A survey team maps rough volcanic ground with a forward-looking lidar. The team needs a four-wheeled skid-steer field rover that carries the lidar, its electronics and a changing test payload. The operator owns the fleet and pays for every repair, so worn parts must be standard and quick to reach in the field. A wheel must come off without tools.

The rover works on gravel, ash, wet ground and asphalt, and travels in a car between sites. It must turn on the spot with its full payload. If it grounds on a ridge between its wheels, it should pull itself off. An emergency stop must be within reach from above. About 200 rovers are needed a year.

It must accept equipment that the team already owns:

- Lidar head: 2 kg, four M6 screws on 262 x 166 mm, with a clear view ahead
- Lidar processor: 168 x 140 x 44 mm, 0.85 kg, four M4 threads on 90 x 90 mm
- Sealed battery pack: 177 x 83 x 46 mm, 1.4 kg, 14.4 V, 294 Wh, cuts off at 20 A

| Target or limit | Value |
|---|---|
| Length x width x height, equipped | at most 650 x 500 x 650 mm |
| Mass, equipped, without test payload | at most 28 kg |
| Clearance between the wheels | at least 60 mm |
| Top speed | 2.5 m/s |
| Test payload, driving / standing | 25 kg / 100 kg |
| Turn on the spot with 25 kg | on gravel and dry asphalt (friction 0.8) |
| Running time, light driving, sensors off | 5 h on one pack |
| Drives and drive electronics | IP67 (IEC 60529) |
| Cost of parts and assembly, without the team's equipment | 4,000 euros |

## Design

## What the ground asks of the drives

I take 26 kg for the equipped rover, the sum of its drawn parts, so 51 kg with payload. Turning on the spot is the hardest duty, because all four tyres scrub sideways.

Wheelbase and track fix the share of tyre friction that each side must push against. At a wheelbase of 280 and a track of 370 it is 140/√(140² + 185²) = 0.60. On asphalt each side needs 0.5 x 0.8 x 51 x 9.81 x 0.60 x 0.13 m = 15.7 N m. On gravel (friction 0.5) it needs 9.8 N m, and 5.0 N m without payload. Rolling and belt drag bring these to an estimated 16.5, 10.7 and 5.7 N m.

Standing under 1,000 N, each wheel carries (1,000 + 255)/4 = 314 N. For a hard drop I assume 1.6 kN on one wheel, an estimate still to be tested.

Five hours from 294 Wh leaves the base 59 W on average.

## Choosing the layout

| Choice | Alternative | Why it loses |
|---|---|---|
| Wheelbase 280, track 370 | 390 and 417, filling the length and width limits | The turn takes 17.8 N m a side before rolling drag; the drive peaks at 16.2 |
| 260 mm tyres | 200 mm tyres | Clearance under the belts falls from 69.6 to 39.6 mm |
| One motor a side, belt to the rear wheel | A motor at each wheel | Twelve more gears and two more motors against the cost aim, and the battery bay fills the hull between the rear wheels |
| Three gear stages | Two stages, about 48:1 | Peak torque is 30 A x 4.66 mN m/A x 48 x 0.75 = 5.0 N m |
| Sensor electronics behind the lidar | On top of it | The lidar's top is at 472 mm; a 224 mm box makes 696 |
| Aluminium lid and deck | Steel in the same gauges | They add about 5.4 kg, which makes 31.4 kg |

The sealed hull sits low between the wheels. A sheet enclosure stands on it, then a rail frame, then the deck with the lidar in front and the electronics at the rear.

## Two drives in a 140 mm hull

Each side has a 36 mm brushless motor and spur stages of 17:102, 14:71 and 13:66, together 154.5:1. At 10 A a side gives 0.0466 x 154.5 x 0.75 = 5.4 N m, and at 30 A briefly 16.2 N m. The turn on gravel takes 10.6 A without payload, just over the motor's rated 10 A, so it can't go on for long. With payload it takes 20 A, for seconds. On asphalt the loaded turn is just out of reach.

Both motors lie across the hull. The left gearbox is the right one turned over about the long axis, so one motor sits 20 mm above the axle line and the other 20 mm below. The two 36 mm bodies pass with 3.8 mm between them, and one set of parts serves both sides.

## Keeping wheel loads out of the plastic

The wheel's centre stands 119 mm outside the hull's inner seat. A drop puts 1.6 kN x 0.119 m = 190 N m on a 3.6 mm nylon wall. Four pillars therefore tie the front gearboxes into one beam. At the rear, two backing plates and a cross plate do the same. The hull's walls still carry the vertical load, but little of this moment.

Each axle runs in two 6002 bearings 40 mm apart, with the wheel 77.5 mm outside the outer one. Standing, that bearing carries 314 x 117.5/40 = 0.92 kN, against a static rating of 2.85 kN. In the drop the axle sees about 440 MPa at its keyway (87 N m over 198 mm³). Stainless 420 hardened to 32 HRC yields near 800 MPa; soft 303 would bend.

## A belt that also grips

An 8 mm pitch belt of 110 teeth on two 40-tooth drums gives exactly the 280 mm wheelbase. At the drive's peak the rear wheel takes half the side's torque: 8.1 N m/0.0509 m = 159 N. With 120 N of tension in each run the belt can pass 240 N before one run goes slack. Two jack screws under the rear cover set the tension.

The cleats hang about 11 mm below the battery door's screws, so on a ridge they touch first. But nothing backs the belt's lower run: at 120 N it yields those 11 mm to 4 x 120 x 11/280 = 19 N, plus what its stretch resists. If that can't bear the rover's weight, the run needs a support behind it.

## Sealing, heat and power

A sponge gasket, squeezed from 3 to 2 mm on hard bosses, seals the hull's lid. Each axle has a lip seal on a replaceable sleeve, and each housing an O-ring. The pack is sealed already, so its bay stays wet and opens from below.

The motor bridges heat a block under the hull's lid, and a finned sink with a fan stands outside the sealed room. Motor heat leaves through gear case and axle housing.

The controller limits the bridges to 14 A of the pack's 20. The rest feeds board and sensors. The stop button on the deck drops the relay that feeds both bridges, and the motors then brake through their windings.

## Carrying 100 kg on folded sheet

The enclosure is narrow between the belt guides and widens above the belts. The load steps inward 55 mm on each side: 500 N x 55 mm/(403 x 2²/6 mm³) = 102 MPa in 2 mm 5052-H32, about half its yield. With the whole load over one side it is 205 MPa, above yield, so the sheet must grow to 3 mm (91 MPa).

## Making 200 a year

| Pieces | Material | Process and what it asks |
|---|---|---|
| Hull, drums, belt guides | PA6-GF30 | Moulded with draft; hull seats and drum teeth cut parallel afterwards |
| End covers | PC-ABS | Moulded, even walls |
| Axle housings, hubs, spacers, pillars, columns | 6061-T6 | Turned |
| Gear cases | 6061-T6 | Milled; round chambers |
| Gear, backing and cross plates | 6061-T6 | Laser-cut, milled to fit |
| Axles / seal sleeves | Stainless 420 / 303 | Turned, ground |
| Gears and pinions | 16MnCr5 | Hobbed, case-hardened |
| Rim halves | DC01, zinc-plated | Drawn from 1.2 mm sheet |
| Enclosure, end plates, lids, tray, shelf | 5052-H32 | Laser-cut; enclosure folded |
| Deck | 6061-T6, 5 mm | Laser-cut |
| Rails, posts | 6063-T6 | Stock profile, sawn |
| Main board | FR4 | Four layers, 2 oz copper |

The cost aim decides the hull. Its body measures 366 x 140 x 92 mm, which as an aluminium block weighs 12.7 kg, most of it chips. Moulding needs a tool but leaves little machining. The same aim makes the electronics cover a clear 11-litre storage box, which also lets the router's radio out. Tyres, bearings, seals and battery connectors are bought in standard sizes. The belts have a standard pitch and length, but their 45 mm width and welded cleats are made to order, so spares must be kept. Worn parts must be standard, so 30 mm stock belts with teeth on both sides have to be tried on a ridge, on narrower drums and between lower guides.

## Cables, assembly and repair

Each motor has three phase leads and a Hall cable to the board. The leads to the hull's lid lie in a loop, so the lid lifts 150 mm before anything is unplugged. Cables through the enclosure's lid have 200 mm.

Drive unit and rear carrier drop into the hull from above. The axle cartridges then go in from the sides, followed by board, lid, belts, drums and wheels. Enclosure, frame, deck and sensors are stacked on top.

In service, one hand knob frees a wheel. The drum has its own keyed hub, so drum and belt stay on. The rear housing screws are reached through holes in the drum. At the front a circlip inside the hull also holds the axle, so bearings and seals there come out only with enclosure and hull lid off. The case must hold the output gear instead.

## Check against the brief

| Target | Verdict |
|---|---|
| Size | Met: 566 x 453 x 566 mm, over tape and cord knots |
| Mass | About 26 kg by the drawn parts; under 28, to be weighed |
| Clearance | Met: 69.6 mm under the cleats |
| 2.5 m/s | Missed on a low pack: it takes 13.9 V at the motor; 12 V gives 2.2 m/s. A faster ratio would cost the turn its torque, so it must come with the longer motors that the turn needs |
| Turn with 25 kg | Gravel: 10.7 of 16.2 N m, for seconds; to be tested. Asphalt: about 16.5 N m, so missed unless the rover is lightened. The track must grow to 410 mm, and the hull with it, so that the axles keep their overhang: at the 28 kg limit 0.5 x 0.8 x 53 x 9.81 x 0.564 x 0.13 m = 15.2 N m, 16.1 with drag. That uses up the 16.2, so longer motors must go into the wider hull; their current and heat have to be worked out |
| 25 kg driving | Room missed: lidar and storage box leave no free deck for a bulky payload. The box's units, bar the router, must move into a taller enclosure and the lidar forward; heat and tipping have to be worked out. Strength and motor temperature to be tested |
| 100 kg standing | The same lack of room. Axles and bearings hold by calculation, the 2 mm enclosure only with the load centred; whole path to be tested |
| 5 h | Not shown: 59 W is what 5 h allow, with no reserve. What the base draws has to be worked out and tested |
| IP67 | To be tested |
| Freeing itself from a ridge | Not shown: the belt's stretch has to be worked out, then tested |
| Emergency stop within reach | Met: on the deck, left of the lidar |
| Wheel off without tools | Met |
| Worn parts standard | Missed by the belts, which are made to order; the 30 mm stock belts have to be tried. Drums and seal sleeves are our own too; standard ones must be found. Quick to reach: missed by the front bearings and seals |
| Team's equipment | Met: all three fit, and the lidar looks out from above 377 mm over a deck at 322. The heat of more than 20 W in the closed storage box has to be worked out |
| Cost | Not costed; parts and assembly must be priced before release |

These weak spots remain:

- The assumed drop puts 4.7 kN on an outer wheel bearing rated at 2.85 kN. It must give way to a larger one, such as a 6302 (5.4 kN), with a housing to suit.
- Above a friction of about 0.78 the loaded rover stalls in a turn.
- If a rear wheel alone has grip, one belt run goes slack above 12 N m. The full 16.2 needs 160 N in each run.
- A bulky test payload fits on the deck only with the lidar or the storage box taken off.
- There is no holding brake. The rover creeps on a slope and must be chocked. Each drive needs a spring-applied brake that holds without power, but grips only once the motors have slowed the rover, or a stop at speed could pitch it over; its torque, room and current have to be worked out, as the 5 h have no reserve.
- With the sensors' 57 W added to those 59 W, a pack lasts about 2.5 h.
- Enclosure and storage box are not sealed like the hull. They need a splash and ash test, and seals where it gets in.
- A tyre can be pumped up only with its wheel off. The valve must move to the outer rim half.

The model that follows has none of these changes yet. Next come:

1. Brakes, tried on a slope with full payload. No release without them.
2. Wider hull and track, longer motors and free deck, redrawn and weighed. These hold up the release too.
3. Belt trial, top speed on a low pack and the loaded turn on asphalt, all also before release.

design.py (build123d, millimetres) builds the pieces and their assembly, and ends with product, the parts list, where each made piece names the folder of its shop programs. Its other words: bodies: what moves as one, the first standing still; joins: how the copies of a body hold; joints: a tree, each at 0 in the pose drawn; holds_by: the pair that keeps a setting, or hand, or load; couples: gears, screws, belts and cables; rolls: how it runs on the floor; cables: drawn only; order: each copy with the way it comes from, and how far; show: about six seconds of the product at work; along: threaded on before the wire is fixed; in_place: wound, tied or threaded where it sits; carries: the load of its use; yearly: how many are made in a year; spec: the ratings, loads, sizes and flows of such a product; drives: what moves each axis; tools: tool points with their payload. Part 1 of 4:

FILE: design.py
"""Four-wheeled skid-steer field rover: sealed hull, two geared drives, side belts, payload enclosure, lidar deck and electronics tub."""
import math

from build123d import *


# ---- Axes. x points to the lidar, y to the left. A station S_ is a distance outward from the centre plane.
WHEELBASE = 280
TRACK = 370
TYRE_R = 130
AXLE_Z = TYRE_R
AXLE_X = WHEELBASE / 2
S_WHEEL = TRACK / 2
CORNERS = [(AXLE_X, -1), (AXLE_X, 1), (-AXLE_X, -1), (-AXLE_X, 1)]  # x and side: front right, front left, rear right, rear left
DRAFT = 0.6
CLEAR = {3: 3.4, 4: 4.5, 5: 5.5, 6: 6.6, 8: 9}  # clearance holes
PITCH = {3: 0.5, 4: 0.7, 5: 0.8, 6: 1, 8: 1.25, 16: 1.5, 20: 1.5}
TAP_DRILL = {3: 2.5, 4: 3.3, 5: 4.2, 6: 5, 8: 6.8}
SINK = {3: 6.8, 4: 9}  # countersinks for ISO 10642
LEAD_IN, SEAT_LEAD = 0.5, 0.3
TIGHT = 0.02  # ground press fits, keyways P9 and plugs
SEAT_UNDER, SEAT_OVER, JOURNAL_OVER = 0.01, 0.01, 0.005  # bearing seats K7 and H7, journals k5

# ---- Hull
HULL_X, HULL_Y = 183, 70  # half sizes
HULL_BOTTOM, HULL_TOP = 84, 176
HULL_WALL, HULL_FLOOR, HULL_CORNER = 3.8, 3, 4
LIP_T, LIP_X, LIP_Y, LIP_RUN = 4, 191, 79, 98  # the lip that takes the lid's screws
LID_SCREWS = [(x, y) for x in (-187, 187) for y in (-60, -20, 20, 60)] + [(x, y) for y in (-75, 75) for x in (-90, 0, 90)]
S_SEAT = 66.4  # milled seats inside the side walls
SEAT_PLAY = 0.1  # a side, so that drive unit and rear carrier drop in and slide; the housing screws close it
S_WALL_FACE = S_SEAT - SEAT_PLAY
WALL_PLATE_T, WALL_PLATE_STOCK = 7.9, 10  # gear and backing plates are faced to thickness
SEAT_CUTTER_R = 10
SEATS = [(24, 169, 91.3), (-169, -111, 92.3)]  # from x, to x, down to z: the ledges on which drive unit and rear carrier stand until the cartridges are in
BATTERY = (177, 83, 46)
BAY_X, BAY_L, BAY_W, BAY_TOP, BAY_CORNER = -72, 180, 86, 132, 4  # battery bay, open below
BATTERY_Z, BATTERY_PAD = BAY_TOP - BATTERY[2], (140, 50, 3)  # the door presses the foam to 2
STRAP_X, STRAP, STRAP_RECESS = -152, (44, 20, 5), (66, 26, 6)  # the pull loop begins under the pack's connector
ROOF_Z = BAY_TOP + HULL_FLOOR
DOOR_SCREWS = [(BAY_X + x, y) for x in (-74, 0, 74) for y in (-54, 54)]
DOOR_L, DOOR_W, DOOR_T = 194, 122, 2
BOSS_D, INSERT_D, INSERT_L, INSERT_HOLE = 8, 4, 4, 5  # for M3 heat-set inserts
LID_CORE_D = 3  # the holes for the lid's inserts are cored small, and drilled to size with the seats
GASKET_T, GASKET_SQUEEZED, LID_BOSS_D = 3, 2, 7  # the lid lands on a boss at each screw; 0.6 to 1.4 of squeeze at the limits of sheet and boss
HULL_LID_Z, HULL_LID_T = HULL_TOP + GASKET_SQUEEZED, 3
HULL_LID_TOP = HULL_LID_Z + HULL_LID_T
LID_HOLE_DEEP = GASKET_SQUEEZED + LIP_T + 1  # through boss and lip
LID_PLAY = 0.5  # lid and gasket keep this clear of the belt guides
STUDS = [(x, y) for x in (-112, 46, 174) for y in (-45, 45)]  # carry the enclosure
STUD_D = 4
VENT_AT, VENT_D, VENT_PITCH = (-150, 28), 8, 0.75  # M8 x 0.75
BULKHEAD_D, BULKHEAD_HOLE, BULKHEAD_EXIT = 20, 20.3, 22.5  # M20 panel connectors
BULKHEAD_FLANGE, BULKHEAD_NOSE = (26, 3), (17, 14)  # diameter, height
BULKHEAD_FLATS, BULKHEAD_LEAD = 18.5, 1.5  # two flats clock a connector in its hole; nose and pocket each have a lead-in
BULKHEAD_SEAL, BULKHEAD_GROOVE = (BULKHEAD_D, 24.4, 1), 0.8  # the flat ring under the flange
BATTERY_PORT, PAYLOAD_PORT = (-147, 17), (-151, -17)

# ---- End covers
COVER_W, COVER_H, COVER_T, COVER_Z, COVER_BEVEL = 136, 87, 8, HULL_BOTTOM, 4
COVER_SCREWS = [(-47, 80), (60, 80), (-25, 15), (25, 15)]  # across, up from the cover's foot
COVER_WALL, COVER_BOSS, COVER_SEAT = 2.5, 3, 2.5
NOTCH_W, NOTCH_H, NOTCH_DEEP = 12, 38, 5
DRAIN_W, DRAIN_H = 8, 11  # through the notch's foot

# ---- Axle cartridge, the same at all four wheels
SPIGOT_D, HOUSING_HOLE = 40, 40.3
BELT_SET = 1  # the rear cartridges slide this far each way, to take up the tolerances of belt and hull
HOUSING_PCD = 52
HOUSING_SCREWS = [(HOUSING_PCD / 2 * math.cos(math.radians(a)), HOUSING_PCD / 2 * math.sin(math.radians(a))) for a in (45, 135, 225, 315)]
WHEEL_BEARING = (15, 32, 9)  # 6002
S_HOUSING, S_FLANGE, S_NOSE = 59, 80, 122
S_BEARINGS = (63, 103)
S_SEAL, SEAL_W, SEAL_OD, SLEEVE_D = 113, 7, 30, 20
S_SLEEVE = S_BEARINGS[1] + WHEEL_BEARING[2]
S_DRUM_HUB, S_HUB, S_HUB_END = 124, 142.3, 193
GUIDE_D, GUIDE_W, GUIDE_WEB, GUIDE_BORE = 114, 12, 3, 69.4
O_RING_D, O_RING_CORD, O_RING_ROOM = 64, 2, 1.5
BORE_GROOVE_D, BORE_GROOVE_W = 33.7, 1.3  # DIN 472 32
SHAFT_GROOVE_D, SHAFT_GROOVE_W = 11.5, 1.1  # DIN 471 12
# Steps of turned pieces are (diameter, from, to)
HOUSING_OUTSIDE = [(SPIGOT_D - 0.03, S_HOUSING, HULL_Y), (O_RING_D, HULL_Y, HULL_Y + O_RING_ROOM), (69, HULL_Y + O_RING_ROOM, HULL_Y + GUIDE_WEB),
                   (75, HULL_Y + GUIDE_WEB, S_FLANGE), (38, S_FLANGE, S_NOSE)]
HOUSING_INSIDE = [(WHEEL_BEARING[1] + SEAT_OVER, S_HOUSING, S_SLEEVE), (SEAL_OD, S_SLEEVE, S_SEAL + SEAL_W), (22, S_SEAL + SEAL_W, S_NOSE)]
SLEEVE_OUTSIDE = [(SLEEVE_D, S_SLEEVE, S_NOSE + 0.5), (30, S_NOSE + 0.5, S_DRUM_HUB)]
SLEEVE_INSIDE = [(WHEEL_BEARING[0] - TIGHT, S_SLEEVE, S_DRUM_HUB)]
S_SPACER = S_BEARINGS[0] + WHEEL_BEARING[2]
SPACER_OUTSIDE, SPACER_INSIDE = [[(d, S_SPACER, S_BEARINGS[1] - 0.1)] for d in (WHEEL_BEARING[1] - 0.2, 28)]  # between the outer rings, so that no push passes through the balls
HUB_BORE, GEAR_BORE = 14, 12
S_AXLE, S_CIRCLIP, S_OUTPUT, S_OUTPUT_END = 21, 25.5, 47.5, 57.5
JOURNAL_D = WHEEL_BEARING[0] + JOURNAL_OVER
IDLER_AXLE = [(JOURNAL_D, S_BEARINGS[0] - 1, S_SPACER), (18, S_SPACER, S_BEARINGS[1]),
              (JOURNAL_D, S_BEARINGS[1], S_DRUM_HUB - 1), (HUB_BORE - 0.04, S_DRUM_HUB - 1, S_HUB_END - 1)]
DRIVE_AXLE = [(GEAR_BORE - 0.04, S_AXLE, S_OUTPUT_END), (JOURNAL_D, S_OUTPUT_END, S_SPACER), *IDLER_AXLE[1:]]
AXLE_LEAD = 1  # finds the output gear, which hangs in its case
HUB_KEY = (5, 40, 148, 3, 2.3)  # DIN 6885: width, length, station, depth in shaft, depth in hub
GEAR_KEY = (4, 25, 43, 2.5, 1.8)
KEY_PLAY = 0.05  # keyways D10 in the hubs
KNOB_THREAD, KNOB_TAPPED = 8, 17
BONDED_SEAL = (5.7, 9, 1)  # under the housing screws

# ---- Rear carrier: a cross plate ties both backing plates, so that the wheels' tilting moments meet in metal
BACKING_REAR, BACKING_FRONT, BACKING_H = -37, 28, 75  # from the axle
CROSS_X, CROSS_T, CROSS_WINDOW, CROSS_TAPPED = -31.5, 8, (56, 45), 16
CROSS_SCREWS = [(CROSS_X, y) for y in (-28, 28)]
CORNER_RELIEF, BACKING_RELIEF, GEAR_RELIEF = 2, -25, 28.5  # backing and gear plates are stepped where they reach into the hull's corners
JACK_SCREWS, JACK_SEAL = (-40, 40), (4.5, 7, 1)  # under the rear cover, they draw the carrier back and so tension the belts

# ---- Gearbox, 154.5:1, closed and filled with 25 g of NLGI 00 gear grease, its bearings sealed; x runs rearward (negative) from the front axle
STAGES = [(0.5, 17, 102, 0), (0.8, 14, 71, 0.35), (1, 13, 66, 0.4)]  # module, pinion, wheel, and the shift that the pinion gains and the wheel loses
PINIONS, GEARS = [(m, a, x) for m, a, b, x in STAGES], [(m, b, -x) for m, a, b, x in STAGES]
PINION_TIPS, GEAR_TIPS = [[m * (teeth + 2 + 2 * x) for m, teeth, x in gears] for gears in (PINIONS, GEARS)]
CENTRES = [m * (a + b) / 2 for m, a, b, x in STAGES]
RATIOS = [b / a for m, a, b, x in STAGES]
BACKLASH = 0.16  # of the module
MOTOR_ANGLE = 138
THIRD_AT, SECOND_AT = (-CENTRES[2], 0), (-CENTRES[2] - CENTRES[1], 0)
MOTOR_AT = (SECOND_AT[0] + CENTRES[0] * math.cos(math.radians(MOTOR_ANGLE)), CENTRES[0] * math.sin(math.radians(MOTOR_ANGLE)))
PLATE_T, S_MOTOR_PLATE = 8, 26
S_GEAR_PLATE = S_WALL_FACE - WALL_PLATE_T
S_GAP = S_MOTOR_PLATE + PLATE_T
GEAR_BEARING, BEARING_RELIEF = (6, 15, 5), 12  # 696
GEAR_JOURNAL_D, GEAR_SEAT_D = GEAR_BEARING[0] + JOURNAL_OVER, GEAR_BEARING[1] - SEAT_UNDER
CHAMBERS = [(spot, tip + 2.4) for spot, tip in zip(((0, 0), THIRD_AT, SECOND_AT), GEAR_TIPS[::-1])] + [(MOTOR_AT, 33)]  # centre, diameter
CASE_WALL, CASE_FILLET, CASE_EAR, OUTPUT_WELL, OUTPUT_FLOOR, OUTPUT_PLAY = 2.2, 6.5, 11, 58, 4, 0.4
CASE_SCREWS, CASE_TAPPED = [(-103, -13), (-72, 33)], 10
DOWELS, DOWEL_D, DOWEL_L, DOWEL_SUNK = [(-58, -29.5), (-54, 32)], 4, 12, 7
PILLARS = [(x, y) for x in (22, -25) for y in (-33, 33)]  # they tie both gearboxes into one beam across the hull
PILLAR_SPIGOT, PILLAR_SEAT = 8, 3.3
PILLAR = [(PILLAR_SPIGOT - 0.03, -S_MOTOR_PLATE - 3, -S_MOTOR_PLATE), (12, -S_MOTOR_PLATE, S_MOTOR_PLATE), (PILLAR_SPIGOT - 0.03, S_MOTOR_PLATE, S_MOTOR_PLATE + 3)]
PILLAR_TAPPED = 15
S_SHOULDER = S_GEAR_PLATE - 0.2  # leaves the pinion shafts their end play
S_FIRST_WHEEL, S_SECOND_WHEEL, S_THIRD_PINION = 35.5, 40.5, 46.5
S_SECOND_PINION = 39.5
SECOND_SHAFT = [(GEAR_JOURNAL_D, S_GAP - GEAR_BEARING[2], S_GAP), (8 + TIGHT, S_GAP, S_SECOND_PINION), (PINION_TIPS[1], S_SECOND_PINION, S_OUTPUT),
                (8, S_OUTPUT, S_SHOULDER), (GEAR_JOURNAL_D, S_SHOULDER, S_GEAR_PLATE + GEAR_BEARING[2])]
THIRD_SHAFT = [(GEAR_JOURNAL_D, S_GAP - GEAR_BEARING[2], S_GAP), (8, S_GAP, S_SECOND_WHEEL - 1), (10 + TIGHT, S_SECOND_WHEEL - 1, S_THIRD_PINION),
               (PINION_TIPS[2], S_THIRD_PINION, S_OUTPUT_END - 0.1), (8, S_OUTPUT_END - 0.1, S_SHOULDER),
               (GEAR_JOURNAL_D, S_SHOULDER, S_GEAR_PLATE + GEAR_BEARING[2])]
# Wheels: module, teeth, shift, bore, face width, lightening holes (count, diameter, circle)
FIRST_WHEEL = (*GEARS[0], 8, S_SECOND_PINION - S_FIRST_WHEEL, (6, 11, 30))
SECOND_WHEEL = (*GEARS[1], 10, S_THIRD_PINION - S_SECOND_WHEEL, (6, 11, 32))
OUTPUT_WHEEL = (*GEARS[2], GEAR_BORE, S_OUTPUT_END - S_OUTPUT, (6, 14, 41))
OUTPUT_HUB_D, OUTPUT_HUB_L = 19, S_OUTPUT_END - S_CIRCLIP
MOTOR_D, MOTOR_L, MOTOR_SHAFT, MOTOR_PILOT, MOTOR_HOLES = 36, 50, 3.175, 13, 25  # size 3650 face
MOTOR_SCREWS = [(MOTOR_AT[0] + side * MOTOR_HOLES / 2, MOTOR_AT[1]) for side in (-1, 1)]
S_MOTOR_PINION, MOTOR_PINION_L, MOTOR_PINION_BORE = 28.5, 12, 3.2
MOTOR_FLAT, SET_SCREW_L, SET_SCREW_Z = 1.2, 3, 3

# ---- Belt and drums (HTD 8M)
BELT_PITCH, BELT_W, BELT_BACK, BELT_LAND = 8, 45, 4.5, 0.7
DRUM_TEETH = 40
PITCH_R = DRUM_TEETH * BELT_PITCH / (2 * math.pi)
LAND_R = PITCH_R - BELT_LAND
CLEAT_PITCH, CLEAT_H, CLEAT_W = 40, 5, 7
S_DRUM = 84
DRUM_W, DRUM_WEB, DRUM_FLANGE_D, DRUM_INSIDE_D = 46, 3, 106, 88
GROOVE_R, GROOVE_SUNK, TOOTH_TIP_R, DRUM_LEAD, DRUM_STOCK = 2.8, 0.75, 0.7, 1, 0.15
KEY_HOLE = 8  # in the web, over each housing screw
DRUM_BOSS_D, DRUM_BOSS_L, DRUM_RIBS, HEX_AF, HEX_PLAY = 30.5, 18, 6, 22, 0.1

# ---- Wheels
RIM_T, RIM_SEAT_R, RIM_HALF, RIM_R, RIM_BEND = 1.2, 50.8, 26, 63, 4  # 4 inch bead seat, for a 4.10/3.50-4 tyre
RIM_LIP_RISE = 5
RIM_STEP, RIM_STEP_Z = 1.5, (11, 15)  # the outer half's well is narrower than its bead seat
RIM_DRAINS, RIM_DRAIN_D, RIM_DRAIN_R = 4, 4, 38
RIM_BORE, COLLAR_R, COLLAR_H = 30.4, 22, 3
WHEEL_PCD, WHEEL_BOLT = 68, 8
WHEEL_BOLTS = [(WHEEL_PCD / 2, 0), (0, WHEEL_PCD / 2), (-WHEEL_PCD / 2, 0), (0, -WHEEL_PCD / 2)]
VALVE_ANGLE, VALVE_Z, VALVE_HOLE = 45, 13, 9
VALVE_RISE, VALVE_BEND, VALVE_REACH = 13, 6, 26  # TR87, bent to point inboard along the axle; a pump goes on once the knob is undone and the wheel drawn off
VALVE = Rot(0, 0, VALVE_ANGLE) * Location((RIM_SEAT_R, 0, VALVE_Z), (0, -90, 0))
S_HUB_FLANGE = S_WHEEL - RIM_T - 5
HUB_OUTSIDE = [(28, S_HUB, S_HUB_FLANGE), (84, S_HUB_FLANGE, S_WHEEL - RIM_T), (30, S_WHEEL - RIM_T, S_HUB_END)]
HUB_INSIDE = [(HUB_BORE, S_HUB, S_HUB_END)]
CASING_R, TREAD_DEPTH, TREAD_PITCHES, TYRE_WALL, TUBE_WALL = 41, 3, 32, 4, 1.2
CASING_AT = TYRE_R - TREAD_DEPTH - CASING_R
WASHER_T, KNOB_D, KNOB_H = 2, 26, 14
SIDEWALL_RINGS, SIDEWALL_RING_R = (83, 98), 0.9  # degrees round the casing from the crown
# Tread blocks of one side: degrees round the casing from the crown, height, start and length in pitches
TREAD = [(3, 14, 3, 0, 0.84), (16, 27, 3, 0, 0.84), (-1, 4, 2.7, 0.24, 0.36), (26, 31, 2.7, 0.24, 0.36), (35, 56, 2.5, 0.5, 0.84), (30, 36, 2.2, 0.74, 0.36),
         (58, 67, 1.2, 0.5, 0.84), (70, 79, 1, 0.5, 0.84)]

# ---- Main board and its cooling
BOARD_AT, BOARD_L, BOARD_W, BOARD_T = (-68, 0, 141), 120, 114, 1.6
BOARD_SCREWS = [(x, y) for x in (-52, 0, 52) for y in (-36, 36)]
BRIDGES = [(26, y) for y in (-31.5, -19, -6.5, 6.5, 19, 31.5)]
BRIDGE_H = 4.4
MOTOR_SOCKETS = [(46.5, -19), (46.5, 19)]
POWER_SOCKETS = [(-50, 17), (-50, -17)]  # battery, payload
SIGNAL_SOCKETS = [(15, -51), (15, 51), (-34, 51), (-34, -51)]  # left Hall, right Hall, battery bus, payload
MOTOR_SOCKET, POWER_SOCKET, SIGNAL_SOCKET = (13, 12, 5.3), (8.2, 15.6, 16), (22.4, 5.8, 7)  # MR30, XT60, JST XH 8 way
POWER_NOSE, POWER_PLUG_H, POWER_BOOT, POWER_EXIT = 8, 13, 4, 9  # an angled plug, whose leads leave at its side
POWER_PITCH, PHASE_PITCH = 7.2, 3.5
BOARD_TOP = BOARD_AT[2] + BOARD_T
HEAT_X, HEAT_L, HEAT_SCREWS = BOARD_AT[0] + 27, 76, (-29, 29)
PAD_T, PAD_SQUEEZED = 2, 1.5
BLOCK_W, BLOCK_H, BLOCK_TAPPED = 12, round(HULL_LID_Z - BOARD_TOP - BRIDGE_H - PAD_SQUEEZED, 1), 10
BLOCK_RING, BLOCK_RECESS = (5, 1.5), (8.2, 1.15)  # an O-ring round each screw that passes the lid; diameter and depth of its recess
SINK_W, SINK_BASE, SINK_H = 48, 4, 20
FINS = [(5.5, 1.5), (9.5, 1.5), (16, 6), (23.25, 1.5)]  # place, thickness
FAN_SIDE, FAN_T, FAN_HOLES, FAN_TAPPED = 40, 10, 32, 8
FAN_SCREWS = [(x * FAN_HOLES / 2, y * FAN_HOLES / 2) for x in (-1, 1) for y in (-1, 1)]

# ---- Payload enclosure
BOX_T, BOX_BEND = 2, 2
BOX_REAR, BOX_FRONT = -182, 221
BOX_FLOOR_Y, BOX_Y, BOX_FLANGE_Y = 68, 123, 149
BOX_STEP, BOX_TOP = 200, 264
TAB_H, TAB_HOLE, TAB_RELIEF, RELIEF_DEEP = 18, 10.5, 2, 5
TAB_WIDTHS = (28, 22, 16)  # on floor, step and wall
FLOOR_TAB_Y, STEP_TAB_Y, WALL_TAB_Z = 47, 103, 244
END_SCREWS = [(side * y, z) for side in (-1, 1) for y, z in ((FLOOR_TAB_Y, HULL_LID_TOP + TAB_HOLE), (STEP_TAB_Y, BOX_STEP + TAB_HOLE), (BOX_Y - TAB_HOLE, WALL_TAB_Z))]
END_FOOT_Y = 82
CLINCH_HOLE = {3: 4.2, 4: 5.4}
SINK_WINDOW = (56, 84)
POWER_BUTTON_AT, CHARGE_SOCKET_AT, PANEL_HOLE = (-18, 232), (18, 232), 16.2  # x, z in the left wall, between the tyres
LID_REAR, LID_FRONT, LID_Y, LID_T = -184, 228, 150, 3
LID_TOP = BOX_TOP + LID_T
# Air passes two filtered grilles in the lid, sheltered by frame and deck; the walls alone shed the 20 W inside at about 10 K
GRILLES, GRILLE_D, GRILLE_PITCH, GRILLE_SLOT, FILTER = [(HEAT_X, -20), (120, -20)], 72, 8, 4, (86, 3)
EDGE_SCREWS = [(x, y) for x in (-170, 15) for y in (-136, 136)]
RING_SCREWS = [(205, -136), (205, 136)]
COMPUTER_X, COMPUTER = 110, (112, 117, 38)

# ---- Frame, deck and lidar
RAIL_W, RAIL_H, SLOT_LIP = 20, 40, 1.8  # 20 series, slot 6
RAIL_Y, RAIL_REAR, RAIL_FRONT = 103, -168, 186
LONG_RAIL_L, CROSS_RAIL_L = RAIL_FRONT - RAIL_REAR, 2 * RAIL_Y
RAIL_TOP = LID_TOP + RAIL_H
RAIL_SCREWS = [(x, y) for x in (-130, 140) for y in (-RAIL_Y, RAIL_Y)] + [(x, y) for x in (RAIL_REAR, RAIL_FRONT) for y in (-60, 60)]
DECK_BOLTS = [(86, -RAIL_Y), (86, RAIL_Y), (RAIL_FRONT, 0), (-130, -RAIL_Y), (-130, RAIL_Y)]
SPACER_H = 10
DECK_REAR, DECK_FRONT, DECK_Y, DECK_T = -240, 237, 146, 5
DECK_Z = RAIL_TOP + SPACER_H
DECK_TOP = DECK_Z + DECK_T
SPARE_HOLES = [(x, side * y, d) for x, y, d in ((195, 83, 5.5), (118, 70, 5.5), (-40, 128, 5.5), (39, 126, 9)) for side in (-1, 1)]
DECK_GLAND, GLAND_HOLE = (30, -50), 16.2
STOP_AT, STOP_GLAND, BUTTON_TRAVEL = (140, 126), (40, 62), 3  # on the deck left of the lidar, clear of the wheels
MUSHROOM_D, MUSHROOM_Z, MUSHROOM_H = 40, 10, 12
CABLE_PORT, NETWORK_PORT, PORT_D, GROMMET_HOLE = (-140, 6), (-98, 36), 34, 25  # from the enclosure up into the tub
PORTS = [CABLE_PORT, NETWORK_PORT]
POST_W, POST_H, POST_TAPPED = 25, 55, 12  # 25 series, slot 6.5
POSTS = [(x, y) for x in (-39, 223) for y in (-83, 83)]
LIDAR_Z, LIDAR_Y, LIDAR_H = DECK_TOP + POST_H, 98, 95
LIDAR_REAR, LIDAR_FRONT, LIDAR_BROW = -33, 208, 160
LIDAR_EAR, LIDAR_EDGE, LIDAR_CORNER = 3, 9, 22
LIDAR_SOCKETS = [(-68, 18), (-68, 44)]  # y, height
MOUNT_X = 126

# ---- Tub and what it holds
TUB_X = -179
TUB_LID_H, TUB_LID_T, TUB_WALL, TUB_H = 12, 2, 1.5, 212
TUB_Z = DECK_TOP + TUB_LID_H
TUB_ROWS = [(0, 234, 298, 32), (4, 234, 298, 32), (14, 216, 276, 24), (TUB_H - 4, 205, 256, 20), (TUB_H, 199, 250, 17)]  # z, length, width, corner
TUB_LID_ROWS = [(0, 225, 289, 27.5), (9, *TUB_ROWS[0][1:]), (TUB_LID_H, *TUB_ROWS[0][1:])]
TUB_FOOT, TUB_FOOT_H = 32, 4
TUB_ROOF = TUB_Z + TUB_H - TUB_FOOT_H
TRAY_Z, TRAY_L, TRAY_W, TRAY_T = DECK_TOP + TUB_LID_T, 196, 236, 2
TRAY_TOP = TRAY_Z + TRAY_T
TRAY_BOLTS = [(-226, -RAIL_Y), (-226, RAIL_Y)]
LID_SLEEVE = (5.3, 10, TUB_LID_T)  # takes the bolts' load past the tub's soft lid
COLUMNS, COLUMN_D, COLUMN_H, COLUMN_TAPPED = [(-256, -74), (-256, 74), (-97, 0)], 25, 110, 12
SHELF_Z, SHELF_T = TRAY_TOP + COLUMN_H, 2
SHELF_HALF = [(-270, 86), (-242, 86), (-232, 62), (-120, 62), (-88, 14)]
FUSE_BOX_AT, CONVERTER_AT, SWITCH_AT, IMU_AT, ROUTER_AT, PROCESSOR_AT = (-164, -60), (-250, 0), (-170, 66), (-202, 6), (-175, -65), (-185, 0)
FUSE_BOX, CONVERTER, SWITCH, IMU, ROUTER, PROCESSOR = (136, 70, 34), (40, 50, 62), (112, 60, 28), (28, 30, 20), (80, 50, 32), (168, 140, 44)
FOOT_T = 1.5  # mounting ears of the bought units
FUSE_BOX_STUDS = [(FUSE_BOX_AT[0] + x, FUSE_BOX_AT[1] + y) for x, y in ((74, 0), (-58, 41))]
CONVERTER_STUDS = [(CONVERTER_AT[0], y) for y in (-31, 31)]
SWITCH_STUDS = [(SWITCH_AT[0] + x, SWITCH_AT[1]) for x in (-62, 62)]
IMU_STUDS = [(IMU_AT[0] + x, IMU_AT[1]) for x in (-20, 20)]
UNIT_STUDS = FUSE_BOX_STUDS + CONVERTER_STUDS + SWITCH_STUDS + IMU_STUDS
TRAY_STUDS = UNIT_STUDS + COLUMNS
PROCESSOR_SCREWS = [(x, y) for x in (-224, -134) for y in (-45, 45)]
ROUTER_Z = TRAY_TOP + FUSE_BOX[2]
FEED_AT = (-256, 25, 352)  # the converter's input socket
LINK_AT, LINK = (-170, -80, ROUTER_Z + ROUTER[2]), (34, 16, 8)
TAPE_T, TAPE_FROM, TAPE_TO, TAPE_GAP = 0.4, 6, 36, (-218, -120)  # heights above the deck
CORD_D = 4
CORDS = [(-176, -202, (-92, 50)), (-159, -155, (-84, -16))]  # x under the deck, x over the tub, stretch in y over the phone
KNOT_Z, ROOF_KNOT_Y = 518, 78
LASHING_KNOTS = [(-190, 6, TUB_ROOF + 18), (-256, 66, TUB_ROOF + 6), (-128, -1, TUB_ROOF + 6)]
PHONE_AT, PHONE_ANGLE, PHONE = (-206, -15), -69, (146, 70, 8)

UP = (Align.CENTER, Align.CENTER, Align.MIN)
DOWN = (Align.CENTER, Align.CENTER, Align.MAX)


# ==== Sketches that several pieces share
def polygon(points, plane=Plane.XY, radius=0):
    with BuildSketch(plane) as sketch:
        with BuildLine():
            Polyline(*points, close=True)
        make_face()
        if radius:
            fillet(sketch.vertices(), radius)
    return sketch.sketch


def rounded(length, width, radius, z=0, at=(0, 0)):
    with BuildSketch(Plane.XY.offset(z)) as sketch:
        with Locations(at):
            RectangleRounded(length, width, radius)
    return sketch.sketch


def contour(steps, inside=False, lead=LEAD_IN):
    """(r, z) along a stepped shaft or bore, from z = 0, with a lead-in on every edge that stands out."""
    way, points = -1 if inside else 1, []
    for k, (d, start, end) in enumerate(steps):
        r, start, end = d / 2, start - steps[0][1], end - steps[0][1]
        for z, other, along in ((start, k - 1, 1), (end, k + 1, -1)):
            drop = way * (r - steps[other][0] / 2) if 0 <= other < len(steps) else 3 * lead
            c = min(lead, round(drop / 3, 1), round((end - start) / 4, 1)) if drop > 0 else 0
            points += [(r - way * c, z), (r, z + along * c)][::along] if c else [(r, z)]
    return points


def turned(outside, inside=None, lead=LEAD_IN):
    """The half section of a turned piece."""
    points = contour(outside, lead=lead)
    return polygon(points + (contour(inside, True, lead)[::-1] if inside else [(0, points[-1][1]), (0, 0)]), Plane.XZ)


def tapped_hole(d, depth):
    """A blind thread that runs down from z = 0, with its core hole three pitches deeper."""
    core, floor = TAP_DRILL[d] / 2, -depth - 3 * PITCH[d]
    with BuildPart() as hole:
        revolve(polygon([(0, 0), (d / 2, 0), (d / 2, -depth), (core, -depth), (core, floor), (0, floor - core / math.tan(math.radians(59)))], Plane.XZ), Axis.Z)
    return hole.part


def polar(r, degrees):
    return r * math.cos(math.radians(degrees)), r * math.sin(math.radians(degrees))


def gear_outline(module, teeth, shift, z=0):
    """Involute teeth of 20 degrees, one of them on +x."""
    pitch = module * teeth / 2
    base, tip, root = pitch * math.cos(math.radians(20)), pitch + (1 + shift) * module, pitch - (1.25 - shift) * module

    def half(r):
        involute = lambda a: math.tan(a) - a
        return math.degrees((math.pi + 4 * shift * math.tan(math.radians(20)) - BACKLASH) / (2 * teeth) + involute(math.radians(20)) - involute(math.acos(base / max(r, base))))

    foot = max(base, root)
    flank = (foot, (foot + tip) / 2, tip)
    with BuildLine() as tooth:
        for way in (-1, 1):
            ThreePointArc(*[polar(r, way * half(r)) for r in flank])
            if foot > root:
                Line(polar(root, way * half(foot)), polar(foot, way * half(foot)))
        ThreePointArc(polar(tip, -half(tip)), (tip, 0), polar(tip, half(tip)))
        ThreePointArc(polar(root, half(foot)), polar(root, 180 / teeth), polar(root, 360 / teeth - half(foot)))
    with BuildSketch(Plane.XY.offset(z)) as sketch:
        make_face([edge.rotate(Axis.Z, 360 / teeth * k) for k in range(teeth) for edge in tooth.edges()])
    return sketch.sketch


def bulkhead_section(d, at=(0, 0), z=0):
    """A panel connector's thread, or with a larger d its hole."""
    with BuildSketch(Plane.XY.offset(z)) as sketch:
        with Locations(at):
            Circle(d / 2)
            Rectangle(BULKHEAD_FLATS + d - BULKHEAD_D, 2 * d, mode=Mode.INTERSECT)
    return sketch.sketch


def lid_outline():
    """Round the hull's rim and its screw lips."""
    quarter = [(LIP_X, HULL_Y - LID_PLAY), (LIP_RUN, HULL_Y - LID_PLAY), (LIP_RUN, LIP_Y)]
    half = quarter + [(-x, y) for x, y in quarter[::-1]]
    return polygon(half + [(x, -y) for x, y in half[::-1]], radius=3)


def corner(x, side, station):
    """The frame of an axle: z points outward, x forward. The left side is the right side turned over about x."""
    return Location((x, 0, AXLE_Z), (-90 * side, 0, 0)) * Pos(0, 0, station)


def jack_screws(height):
    return [Location((-HULL_X - height, y, AXLE_Z), (0, -90, 0)) for y in JACK_SCREWS]


# ==== Hull
def hull_room():
    """The dry room of the hull, before the bay and the bosses stand in it."""
    with BuildPart() as room:
        extrude(rounded(2 * (HULL_X - HULL_WALL), 2 * (HULL_Y - HULL_WALL), 3, HULL_TOP), amount=HULL_BOTTOM + HULL_FLOOR - HULL_TOP, taper=DRAFT)
        fillet(room.edges().group_by(Axis.Z)[0], 1.5)
    return room.part


def hull_lips():
    """They take the lid's screws, and thin outward for the mould's slides."""
    with BuildPart() as lips:
        for plane, wall, edge, run in ((Plane.YZ, HULL_Y, LIP_Y, LIP_RUN), (Plane.XZ, HULL_X, LIP_X, HULL_Y - HULL_CORNER)):
            for side in (-1, 1):
                lip = [(wall - 1, HULL_TOP), (edge, HULL_TOP), (edge, HULL_TOP - LIP_T), (wall - 1, HULL_TOP - LIP_T - 0.3)]
                extrude(polygon([(side * u, z) for u, z in lip], plane), amount=run, both=True)
    return lips.part


def hull_moulding():
    floor = HULL_BOTTOM + HULL_FLOOR
    with BuildPart() as hull:
        extrude(rounded(2 * HULL_X, 2 * HULL_Y, HULL_CORNER, HULL_BOTTOM), amount=HULL_TOP - HULL_BOTTOM)
        chamfer(hull.edges().group_by(Axis.Z)[0], 2)
        add(hull_lips())
        add(hull_room(), mode=Mode.SUBTRACT)
        # Battery bay
        extrude(rounded(BAY_L + 2 * HULL_FLOOR, BAY_W + 2 * HULL_FLOOR, BAY_CORNER + HULL_FLOOR, floor, (BAY_X, 0)), amount=ROOF_Z - floor, taper=1)
        extrude(rounded(BAY_L, BAY_W, BAY_CORNER, HULL_BOTTOM, (BAY_X, 0)), amount=BAY_TOP - HULL_BOTTOM, taper=1, mode=Mode.SUBTRACT)
        extrude(bulkhead_section(BULKHEAD_HOLE, BATTERY_PORT, BAY_TOP), amount=HULL_FLOOR, mode=Mode.SUBTRACT)
        # Bosses for the board and for the battery door
        with Locations(*[(BOARD_AT[0] + x, y, ROOF_Z) for x, y in BOARD_SCREWS]):
            Cone(BOSS_D / 2 + 0.2, BOSS_D / 2, BOARD_AT[2] - ROOF_Z, align=UP)
        with Locations(*[(BOARD_AT[0] + x, y, BOARD_AT[2]) for x, y in BOARD_SCREWS]):
            Cylinder(INSERT_D / 2, INSERT_HOLE, align=DOWN, mode=Mode.SUBTRACT)
        with Locations(*[(x, y, floor) for x, y in DOOR_SCREWS]):
            Cone(BOSS_D / 2 + 0.2, BOSS_D / 2, INSERT_HOLE, align=UP)
        with Locations(*[(x, y, HULL_BOTTOM) for x, y in DOOR_SCREWS]):
            Cylinder(INSERT_D / 2, INSERT_HOLE + 0.5, align=UP, mode=Mode.SUBTRACT)
        # Bosses that stop the lid on its gasket
        with Locations(*[(x, y, HULL_LID_Z) for x, y in LID_SCREWS]):
            Cone(LID_BOSS_D / 2 + 0.1, LID_BOSS_D / 2, GASKET_SQUEEZED, align=DOWN)
            Cylinder(LID_CORE_D / 2, LID_HOLE_DEEP, align=DOWN, mode=Mode.SUBTRACT)
        # Bosses for the end covers
        for end in (-1, 1):
            with Locations(*[Location((end * HULL_X, end * y, COVER_Z + z), (0, 90 * end, 0)) for y, z in COVER_SCREWS]):
                Cone(BOSS_D / 2 + 0.2, BOSS_D / 2, COVER_BOSS, align=UP)
                with Locations((0, 0, COVER_BOSS)):
                    Cylinder(INSERT_D / 2, INSERT_L + 0.5, align=DOWN, mode=Mode.SUBTRACT)
        # Holes for the axle housings
        for x, side in CORNERS:
            with BuildSketch(Plane(corner(x, side, HULL_Y))):
                for spots, d in (([(0, 0)], HOUSING_HOLE), (HOUSING_SCREWS, CLEAR[5])):
                    with Locations(*spots):
                        if x > 0:
                            Circle(d / 2)
                        else:
                            SlotCenterToCenter(2 * BELT_SET, d)
            extrude(amount=-5, mode=Mode.SUBTRACT)
        with Locations(*jack_screws(0)):
            Cylinder(CLEAR[4] / 2, 5, align=DOWN, mode=Mode.SUBTRACT)
    return hull.part


def make_hull():
    with BuildPart() as hull:
        add(hull_moulding())
        for start, end, z in SEATS:  # square seats on the drafted walls
            with BuildSketch(Plane.XY.offset(z)):
                with Locations(*[((start + end) / 2, side * (S_SEAT - SEAT_CUTTER_R)) for side in (-1, 1)]):
                    SlotCenterToCenter(end - start, 2 * SEAT_CUTTER_R)
            extrude(amount=HULL_TOP - z, mode=Mode.SUBTRACT)
        with Locations(*[(x, y, HULL_LID_Z) for x, y in LID_SCREWS]):
            Cylinder(INSERT_D / 2, LID_HOLE_DEEP, align=DOWN, mode=Mode.SUBTRACT)
    return hull.part


def make_hull_gasket():
    with BuildPart() as gasket:
        with BuildSketch():
            RectangleRounded(2 * (HULL_X - LID_PLAY), 2 * (HULL_Y - LID_PLAY), HULL_CORNER)
            RectangleRounded(2 * (HULL_X - HULL_WALL), 2 * (HULL_Y - HULL_WALL), 3, mode=Mode.SUBTRACT)
        extrude(amount=GASKET_T)
    return gasket.part


def make_hull_lid():
    with BuildPart() as lid:
        extrude(lid_outline(), amount=HULL_LID_T)
        for places, d in ((STUDS, STUD_D), ([VENT_AT], VENT_D), ([(HEAT_X, y) for y in HEAT_SCREWS], CLEAR[4])):
            with Locations(*places):
                Hole(d / 2)
        extrude(bulkhead_section(BULKHEAD_HOLE, PAYLOAD_PORT), amount=HULL_LID_T, mode=Mode.SUBTRACT)
        with Locations(*[(x, y, HULL_LID_T) for x, y in LID_SCREWS]):
            CounterSinkHole(CLEAR[3] / 2, SINK[3] / 2, counter_sink_angle=90)
    return lid.part


def make_battery_door():
    with BuildPart() as door:
        extrude(rounded(DOOR_L, DOOR_W, 8, at=(BAY_X, 0)), amount=DOOR_T)
        with Locations(*DOOR_SCREWS):
            Hole(CLEAR[3] / 2)
    return door.part


def cover_plane(x):
    return Plane((x, 0, 0), (0, 1, 0), (1, 0, 0))


def cover_notch(grow):
    """The ramp in the middle of the cover's foot, or grown by a wall the hump behind it."""
    with BuildPart() as notch:
        with BuildSketch(cover_plane(COVER_T)):
            Rectangle(NOTCH_W + 2 * grow, 2 * (NOTCH_H + grow))
        extrude(amount=-COVER_T, taper=2)
        extrude(polygon([(COVER_T, NOTCH_H + 4), (COVER_T - 0.4 - grow, NOTCH_H + 4), (COVER_T - NOTCH_DEEP - grow, 0), (COVER_T, 0)], Plane.XZ), amount=NOTCH_W + grow, both=True, mode=Mode.INTERSECT)
    return notch.part


def cover_bevel(grow):
    """The wedge that is off the cover's foot, or grown by a wall the slope behind it."""
    run = COVER_BEVEL + grow * math.sqrt(2)
    with BuildPart() as wedge:
        extrude(polygon([(COVER_T - run, 0), (COVER_T, 0), (COVER_T, run)], Plane.XZ), amount=COVER_W, both=True)
    return wedge.part


def cover_outside():
    """Its back lies on x = 0, its foot on z = 0."""
    with BuildPart() as cover:
        with BuildSketch(cover_plane(0)):
            Rectangle(COVER_W, COVER_H, align=(Align.CENTER, Align.MIN))
        extrude(amount=COVER_T, taper=1)
        fillet(cover.edges().group_by(Axis.X)[-1].sort_by(Axis.Z)[-1], 4)
        add(cover_bevel(0), mode=Mode.SUBTRACT)
        add(cover_notch(0), mode=Mode.SUBTRACT)
        with BuildSketch(cover_plane(COVER_T)):
            RectangleRounded(DRAIN_W, 2 * DRAIN_H, 2)
        extrude(amount=-COVER_T, taper=2, mode=Mode.SUBTRACT)
        with Locations(*[Location((COVER_BOSS, y, z), (0, 90, 0)) for y, z in COVER_SCREWS]):
            Cylinder(CLEAR[3] / 2, COVER_T, align=UP, mode=Mode.SUBTRACT)
            with Locations((0, 0, COVER_SEAT)):
                Cone(3.1, 3.3, COVER_T, align=UP, mode=Mode.SUBTRACT)
    return cover.part


def make_end_cover():
    with BuildPart() as pocket:
        with BuildSketch(cover_plane(0)):
            with Locations((0, COVER_H / 2)):
                RectangleRounded(COVER_W - 2 * COVER_WALL, COVER_H - 2 * COVER_WALL, 2)
        extrude(amount=COVER_T - COVER_WALL, taper=1)
        fillet(pocket.edges().group_by(Axis.X)[-1], 1.5)
        add(cover_bevel(COVER_WALL), mode=Mode.SUBTRACT)
        add(cover_notch(COVER_WALL), mode=Mode.SUBTRACT)
        with Locations(*[Location((0, y, z), (0, 90, 0)) for y, z in COVER_SCREWS]):
            Cone(BOSS_D / 2 + 2, BOSS_D / 2 + 2.2, COVER_T, align=UP, mode=Mode.SUBTRACT)
    with BuildPart() as cover:
        add(cover_outside())
        add(pocket.part, mode=Mode.SUBTRACT)
        with Locations(*[Location((0, y, z), (0, 90, 0)) for y, z in COVER_SCREWS]):
            Cone(BOSS_D / 2 + 0.5, BOSS_D / 2 + 0.3, COVER_BOSS, align=UP, mode=Mode.SUBTRACT)
    return cover.part


def make_belt_guide():
    r, lean = GUIDE_D / 2, 0.2
    with BuildPart() as guide:
        revolve(polygon([(GUIDE_BORE / 2, 0), (r, 0), (r - lean, GUIDE_W), (r - GUIDE_WEB + lean, GUIDE_W), (r - GUIDE_WEB, GUIDE_WEB), (GUIDE_BORE / 2 + 0.05, GUIDE_WEB)], Plane.XZ), Axis.Z)
        fillet(guide.edges().filter_by(GeomType.CIRCLE).filter_by_position(Axis.Z, 1, GUIDE_WEB + 1).sort_by(SortBy.RADIUS)[-1], 1.2)
        with BuildSketch(Plane.XY.offset(GUIDE_WEB)):  # ribs
            with PolarLocations(r - 9, 12):
                Rectangle(15, 2.2)
        extrude(amount=GUIDE_W - GUIDE_WEB - 3, taper=1)
    return guide.part


# ==== Axles
def make_axle_housing():
    with BuildPart() as housing:
        revolve(turned(HOUSING_OUTSIDE, HOUSING_INSIDE), Axis.Z)
        with Locations((0, 0, S_BEARINGS[0] - S_HOUSING)):
            Cylinder(BORE_GROOVE_D / 2, BORE_GROOVE_W, align=DOWN, mode=Mode.SUBTRACT)
        with Locations(*HOUSING_SCREWS):
            Hole(CLEAR[5] / 2)
    return housing.part


def make_bearing_spacer():
    with BuildPart() as spacer:
        revolve(turned(SPACER_OUTSIDE, SPACER_INSIDE, SEAT_LEAD), Axis.Z)
    return spacer.part


def backing_blank():
    with BuildPart() as blank:
        extrude(rounded(BACKING_FRONT - BACKING_REAR, BACKING_H, 4, at=((BACKING_FRONT + BACKING_REAR) / 2, 0)), amount=WALL_PLATE_T)
        Hole(HOUSING_HOLE / 2)
    return blank.part


def make_backing_plate():
    with BuildPart() as plate:
        add(backing_blank())
        with Locations(*HOUSING_SCREWS):
            Hole(5 / 2)  # M5
        with Locations((BACKING_RELIEF, 0, WALL_PLATE_T)):
            Box(BACKING_H, BACKING_H, CORNER_RELIEF, align=(Align.MAX, Align.CENTER, Align.MAX), mode=Mode.SUBTRACT)
        with Locations(*[(x, y, WALL_PLATE_T - CORNER_RELIEF) for x, y in CROSS_SCREWS]):
            CounterSinkHole(CLEAR[4] / 2, SINK[4] / 2, counter_sink_angle=90)
    return plate.part


def cross_blank(stock=0):
    """Drawn flat: x across the rover, y its height. The stock lies on both ends, which are milled."""
    with BuildPart() as blank:
        with BuildSketch():
            Rectangle(2 * (S_GEAR_PLATE + stock), BACKING_H)
            RectangleRounded(*CROSS_WINDOW, 8, mode=Mode.SUBTRACT)
        extrude(amount=CROSS_T)
    return blank.part


def make_cross_plate():
    with BuildPart() as plate:
        add(cross_blank())
        with Locations(*[(x, 0) for x in JACK_SCREWS]):
            Hole(4 / 2)  # M4
        with Locations(*[Location((side * S_GEAR_PLATE, y, CROSS_T / 2), (0, 90 * side, 0)) for side in (-1, 1) for x, y in CROSS_SCREWS]):
            add(tapped_hole(4, CROSS_TAPPED), mode=Mode.SUBTRACT)
    return plate.part


def axle(steps, keys, groove=None):
    start = steps[0][1]
    with BuildPart() as shaft:
        revolve(turned(steps, lead=AXLE_LEAD), Axis.Z)
        if groove:
            with BuildSketch(Plane.XY.offset(groove - start)):
                Circle(GEAR_BORE)
                Circle(SHAFT_GROOVE_D / 2, mode=Mode.SUBTRACT)
            extrude(amount=-SHAFT_GROOVE_W, mode=Mode.SUBTRACT)
        for (width, length, station, depth, _), d in keys:
            with BuildSketch(Plane.YZ.offset(d / 2 - depth)):
                with Locations((0, station - start)):
                    SlotOverall(length, width - TIGHT, rotation=90)
            extrude(amount=depth, mode=Mode.SUBTRACT)
        with Locations((0, 0, steps[-1][2] - start)):
            add(tapped_hole(KNOB_THREAD, KNOB_TAPPED), mode=Mode.SUBTRACT)
    return shaft.part


def make_drive_axle():
    return axle(DRIVE_AXLE, [(HUB_KEY, HUB_BORE), (GEAR_KEY, GEAR_BORE)], S_CIRCLIP)


def make_idler_axle():
    return axle(IDLER_AXLE, [(HUB_KEY, HUB_BORE)])


def make_seal_sleeve():
    with BuildPart() as sleeve:
        revolve(turned(SLEEVE_OUTSIDE, SLEEVE_INSIDE), Axis.Z)
    return sleeve.part

def drum_teeth(groove=GROOVE_R, sunk=GROOVE_SUNK):
    """HTD 8M, 40 teeth."""
    with BuildSketch() as teeth:
        Circle(LAND_R)
        with PolarLocations(LAND_R - sunk, DRUM_TEETH):
            Circle(groove, mode=Mode.SUBTRACT)
        fillet([tip for tip in teeth.vertices() if Vector(tip).length > LAND_R - 0.01], TOOTH_TIP_R)
    return teeth.sketch


def drum_moulding():
    """The mould's draft on teeth and hexagon is stock, which is cut away."""
    lean, boss = DRUM_W * math.tan(math.radians(DRAFT)), S_DRUM_HUB - S_DRUM
    with BuildPart() as drum:
        Cone(LAND_R + DRUM_STOCK, LAND_R + DRUM_STOCK + lean, DRUM_W, align=UP)
        with PolarLocations(LAND_R - GROOVE_SUNK, DRUM_TEETH):
            Cone(GROOVE_R - DRUM_STOCK, GROOVE_R - DRUM_STOCK - lean, DRUM_W, align=UP, mode=Mode.SUBTRACT)
        revolve(polygon([(LAND_R - DRUM_LEAD, 0), (LAND_R + DRUM_LEAD, 0), (LAND_R + DRUM_LEAD, 2 * DRUM_LEAD)], Plane.XZ), Axis.Z, mode=Mode.SUBTRACT)
        Cone(DRUM_INSIDE_D / 2 + lean, DRUM_INSIDE_D / 2, DRUM_W, align=UP, mode=Mode.SUBTRACT)
        with Locations((0, 0, DRUM_W)):
            Cone(DRUM_FLANGE_D / 2, DRUM_FLANGE_D / 2 - 0.1, DRUM_WEB, align=UP)
            Cone(DRUM_BOSS_D / 2, DRUM_BOSS_D / 2 - 0.2, boss + DRUM_BOSS_L - DRUM_W, align=UP)
            Cone(DRUM_BOSS_D / 2 - 0.1, DRUM_BOSS_D / 2, DRUM_W - boss, align=DOWN)
        with BuildSketch(Plane.XY.offset(DRUM_W)):
            with PolarLocations((DRUM_BOSS_D + DRUM_INSIDE_D) / 4, DRUM_RIBS):
                Rectangle((DRUM_INSIDE_D - DRUM_BOSS_D) / 2 + 2, 2.2)
        extrude(amount=boss + 1 - DRUM_W, taper=1)
        with BuildSketch(Plane.XY.offset(boss)):
            RegularPolygon(HEX_AF / 2 - 0.3, 6, major_radius=False)
        extrude(amount=DRUM_BOSS_L, taper=-DRAFT, mode=Mode.SUBTRACT)
        with Locations(*[(x, y, DRUM_W) for x, y in HOUSING_SCREWS]):
            Cone(KEY_HOLE / 2, KEY_HOLE / 2 + 0.1, DRUM_WEB, align=UP, mode=Mode.SUBTRACT)
    return drum.part


def make_drum():
    with BuildPart() as drum:
        add(drum_moulding())
        with BuildSketch():  # the teeth are parallel from end to end
            Circle(DRUM_FLANGE_D / 2 + 1)
            add(drum_teeth(), mode=Mode.SUBTRACT)
        extrude(amount=DRUM_W, mode=Mode.SUBTRACT)
        with BuildSketch(Plane.XY.offset(S_DRUM_HUB - S_DRUM)):  # broached straight, so that the belt can't cock the drum
            RegularPolygon((HEX_AF + HEX_PLAY) / 2, 6, major_radius=False)
        extrude(amount=DRUM_BOSS_L, mode=Mode.SUBTRACT)
    return drum.part


def keyway(key, bore, length):
    with BuildPart() as way:
        Box(bore / 2 + key[4], key[0] + KEY_PLAY, length, align=(Align.MIN, Align.CENTER, Align.MIN))
    return way.part


def make_drum_hub():
    """It keeps drum and belt on the axle when the wheel is off"""
    length = S_HUB - S_DRUM_HUB
    with BuildPart() as hub:
        with BuildSketch():
            RegularPolygon(HEX_AF / 2, 6, major_radius=False)
        extrude(amount=length)
        revolve(polygon(contour([(HUB_BORE, 0, length)], True) + [(0, length), (0, 0)], Plane.XZ), Axis.Z, mode=Mode.SUBTRACT)
        add(keyway(HUB_KEY, HUB_BORE, length), mode=Mode.SUBTRACT)
    return hub.part


def make_hub():
    with BuildPart() as hub:
        revolve(turned(HUB_OUTSIDE, HUB_INSIDE), Axis.Z)
        add(keyway(HUB_KEY, HUB_BORE, S_HUB_END - S_HUB), mode=Mode.SUBTRACT)
        with Locations(*WHEEL_BOLTS):
            Hole(CLEAR[WHEEL_BOLT] / 2)
    return hub.part


def rim_line(collar):
    """The tyre-side face of a rim half, from the axis out to the lip: (r, z, bend radius)."""
    middle = [(0, COLLAR_H, 0), (COLLAR_R - 4.5, COLLAR_H, 2), (COLLAR_R, 0, 3)] if collar else [(0, 0, 0)]
    well = RIM_SEAT_R - RIM_STEP * collar
    step = [(well, RIM_STEP_Z[0], RIM_BEND), (RIM_SEAT_R, RIM_STEP_Z[1], RIM_BEND + RIM_T)] * collar
    return middle + [(well, 0, RIM_BEND + RIM_T), *step, (RIM_SEAT_R, RIM_HALF, RIM_BEND), (RIM_R, RIM_HALF, RIM_BEND), (RIM_R, RIM_HALF + RIM_LIP_RISE, 0)]


def sheet_section(line, thickness, plane):
    """A sheet's section: the line (u, v, bend radius) is one face, and the metal lies on its left."""
    steps = [(Vector(b[:2]) - Vector(a[:2])).normalized() for a, b in zip(line, line[1:])]
    faces = [[], []]
    for k, (u, v, radius) in enumerate(line):
        before, after = steps[max(k - 1, 0)], steps[min(k, len(steps) - 1)]
        mitre = Vector(-(before + after).Y, (before + after).X) * (thickness / (1 + before.dot(after)))
        left = before.cross(after).Z > 0
        faces[0].append((Vector(u, v), radius))
        faces[1].append((Vector(u, v) + mitre, radius and radius + (-thickness if left else thickness)))
    corners = faces[0] + faces[1][::-1]
    with BuildSketch(plane) as sketch:
        with BuildLine():
            Polyline(*[point for point, radius in corners], close=True)
        make_face()
        for point, radius in corners:
            if radius:
                fillet(sketch.vertices().sort_by_distance(point)[0], radius)
    return sketch.sketch


def rim(collar):
    with BuildPart() as half:
        revolve(sheet_section(rim_line(collar), RIM_T, Plane.XZ), Axis.Z)
        Hole(RIM_BORE / 2)
        with Locations(*WHEEL_BOLTS):
            Hole(CLEAR[WHEEL_BOLT] / 2)
        with PolarLocations(RIM_DRAIN_R, RIM_DRAINS, 180 / RIM_DRAINS):
            Hole(RIM_DRAIN_D / 2)
        if not collar:
            with Locations(VALVE):
                Cylinder(VALVE_HOLE / 2, 6, mode=Mode.SUBTRACT)
    return half.part


def make_outer_rim():
    return rim(True)


def make_inner_rim():
    return rim(False)


# ==== Gearbox
def case_outline():
    with BuildSketch() as outline:
        for spot, d in [(spot, d + 2 * CASE_WALL) for spot, d in CHAMBERS] + [(spot, CASE_EAR) for spot in PILLARS + CASE_SCREWS] + [(spot, 2 * DOWEL_D) for spot in DOWELS]:
            with Locations(spot):
                Circle(d / 2)
        offset(amount=CASE_FILLET)
        offset(amount=-CASE_FILLET)
    return outline.sketch


def seat(d, depth):
    """A bore that runs down from z = 0, with its lead-in."""
    with BuildPart() as bore:
        revolve(polygon([(0, 0), (d / 2 + SEAT_LEAD, 0), (d / 2, -SEAT_LEAD), (d / 2, -depth), (0, -depth)], Plane.XZ), Axis.Z)
    return bore.part


def make_gear_plate():
    """The gear case's cover, which lies on the hull's wall."""
    with BuildPart() as plate:
        extrude(case_outline(), amount=WALL_PLATE_T, dir=(0, 0, 1))
        with Locations(*[Location((*spot, 0), (180, 0, 0)) for spot in (SECOND_AT, THIRD_AT)]):
            add(seat(GEAR_SEAT_D, GEAR_BEARING[2]), mode=Mode.SUBTRACT)
        for places, d in (([(0, 0)], SPIGOT_D), ((SECOND_AT, THIRD_AT), BEARING_RELIEF), (HOUSING_SCREWS, 5), (DOWELS, DOWEL_D + TIGHT)):  # the housing screws' holes are M5
            with Locations(*places):
                Hole(d / 2)
        with Locations(*[(x, y, WALL_PLATE_T) for x, y in PILLARS + CASE_SCREWS]):
            CounterSinkHole(CLEAR[4] / 2, SINK[4] / 2, counter_sink_angle=90)
        with Locations((GEAR_RELIEF, 0, WALL_PLATE_T)):
            Box(SPIGOT_D, 2 * SPIGOT_D, CORNER_RELIEF, align=(Align.MIN, Align.CENTER, Align.MAX), mode=Mode.SUBTRACT)
    return plate.part


def make_gear_case():
    """The motor sits on its back, at z = 0. The output gear's hub passes its floor with a narrow gap, which keeps the grease in and the gear in place."""
    top = S_GEAR_PLATE - S_MOTOR_PLATE
    with BuildPart() as case:
        extrude(case_outline(), amount=top, dir=(0, 0, 1))
        for spot, d in CHAMBERS:
            with Locations((*spot, PLATE_T)):
                Cylinder(d / 2, top, align=UP, mode=Mode.SUBTRACT)
        with Locations((0, 0, OUTPUT_FLOOR)):
            Cylinder(OUTPUT_WELL / 2, top, align=UP, mode=Mode.SUBTRACT)
        with Locations(*[(*spot, PLATE_T) for spot in (SECOND_AT, THIRD_AT)]):
            add(seat(GEAR_SEAT_D, GEAR_BEARING[2]), mode=Mode.SUBTRACT)
        with Locations(*[Location((*spot, 0), (180, 0, 0)) for spot in PILLARS]):
            add(seat(PILLAR_SPIGOT, PILLAR_SEAT), mode=Mode.SUBTRACT)
        for places, d in (([(0, 0)], OUTPUT_HUB_D + OUTPUT_PLAY), ((SECOND_AT, THIRD_AT), BEARING_RELIEF), ([MOTOR_AT], MOTOR_PILOT), (PILLARS, CLEAR[4])):
            with Locations(*places):
                Hole(d / 2)
        with Locations(*[(x, y, PLATE_T) for x, y in MOTOR_SCREWS]):
            CounterSinkHole(CLEAR[3] / 2, SINK[3] / 2, counter_sink_angle=90)
        with Locations(*[(x, y, top) for x, y in CASE_SCREWS]):
            add(tapped_hole(4, CASE_TAPPED), mode=Mode.SUBTRACT)
        with Locations(*[(x, y, top) for x, y in DOWELS]):
            Cylinder((DOWEL_D - TIGHT) / 2, DOWEL_SUNK + 1, align=DOWN, mode=Mode.SUBTRACT)
    return case.part


def make_gear_pillar():
    with BuildPart() as pillar:
        revolve(turned(PILLAR), Axis.Z)
        with Locations(Rot(180, 0, 0), (0, 0, PILLAR[-1][2] - PILLAR[0][1])):
            add(tapped_hole(4, PILLAR_TAPPED), mode=Mode.SUBTRACT)
    return pillar.part


def toothed(blank, module, teeth, shift, start, end):
    """The blank with teeth cut between two heights."""
    with BuildPart() as gaps:
        with Locations((0, 0, start)):
            Cylinder(module * teeth, end - start, align=UP)
        extrude(gear_outline(module, teeth, shift, start), amount=end - start, dir=(0, 0, 1), mode=Mode.SUBTRACT)
    with BuildPart() as gear:
        revolve(blank, Axis.Z)
        add(gaps.part, mode=Mode.SUBTRACT)
    return gear.part


def pinion_shaft(steps, pinion):
    d, start, end = max(steps)
    return toothed(turned(steps, lead=0.3), *pinion, start - steps[0][1], end - steps[0][1])


def make_second_shaft():
    return pinion_shaft(SECOND_SHAFT, PINIONS[1])


def make_third_shaft():
    return pinion_shaft(THIRD_SHAFT, PINIONS[2])


def gear_wheel(module, teeth, shift, bore, width, holes=None, hub=None):
    length = hub[1] if hub else width
    with BuildPart() as wheel:
        extrude(gear_outline(module, teeth, shift), amount=width, dir=(0, 0, 1))
        if hub:
            Cylinder(hub[0] / 2, length, align=UP)
        revolve(polygon(contour([(bore, 0, length)], True, 0.3) + [(0, length), (0, 0)], Plane.XZ), Axis.Z, mode=Mode.SUBTRACT)
        if holes:
            with PolarLocations(holes[2] / 2, holes[0], 30):
                Hole(holes[1] / 2)
    return wheel.part


def make_motor_pinion():
    with BuildPart() as pinion:
        add(gear_wheel(*PINIONS[0], MOTOR_PINION_BORE, MOTOR_PINION_L))
        with Locations(Location((0, 0, SET_SCREW_Z), (0, -90, 0))):
            Cylinder(3 / 2, MOTOR_PINION_L, align=UP, mode=Mode.SUBTRACT)  # M3, centred on a gap between teeth
    return pinion.part


def make_first_wheel():
    return gear_wheel(*FIRST_WHEEL)


def make_second_wheel():
    return gear_wheel(*SECOND_WHEEL)


def make_output_wheel():
    with BuildPart() as wheel:
        add(gear_wheel(*OUTPUT_WHEEL, (OUTPUT_HUB_D, OUTPUT_HUB_L)))
        add(keyway(GEAR_KEY, GEAR_BORE, OUTPUT_HUB_L), mode=Mode.SUBTRACT)
    return wheel.part
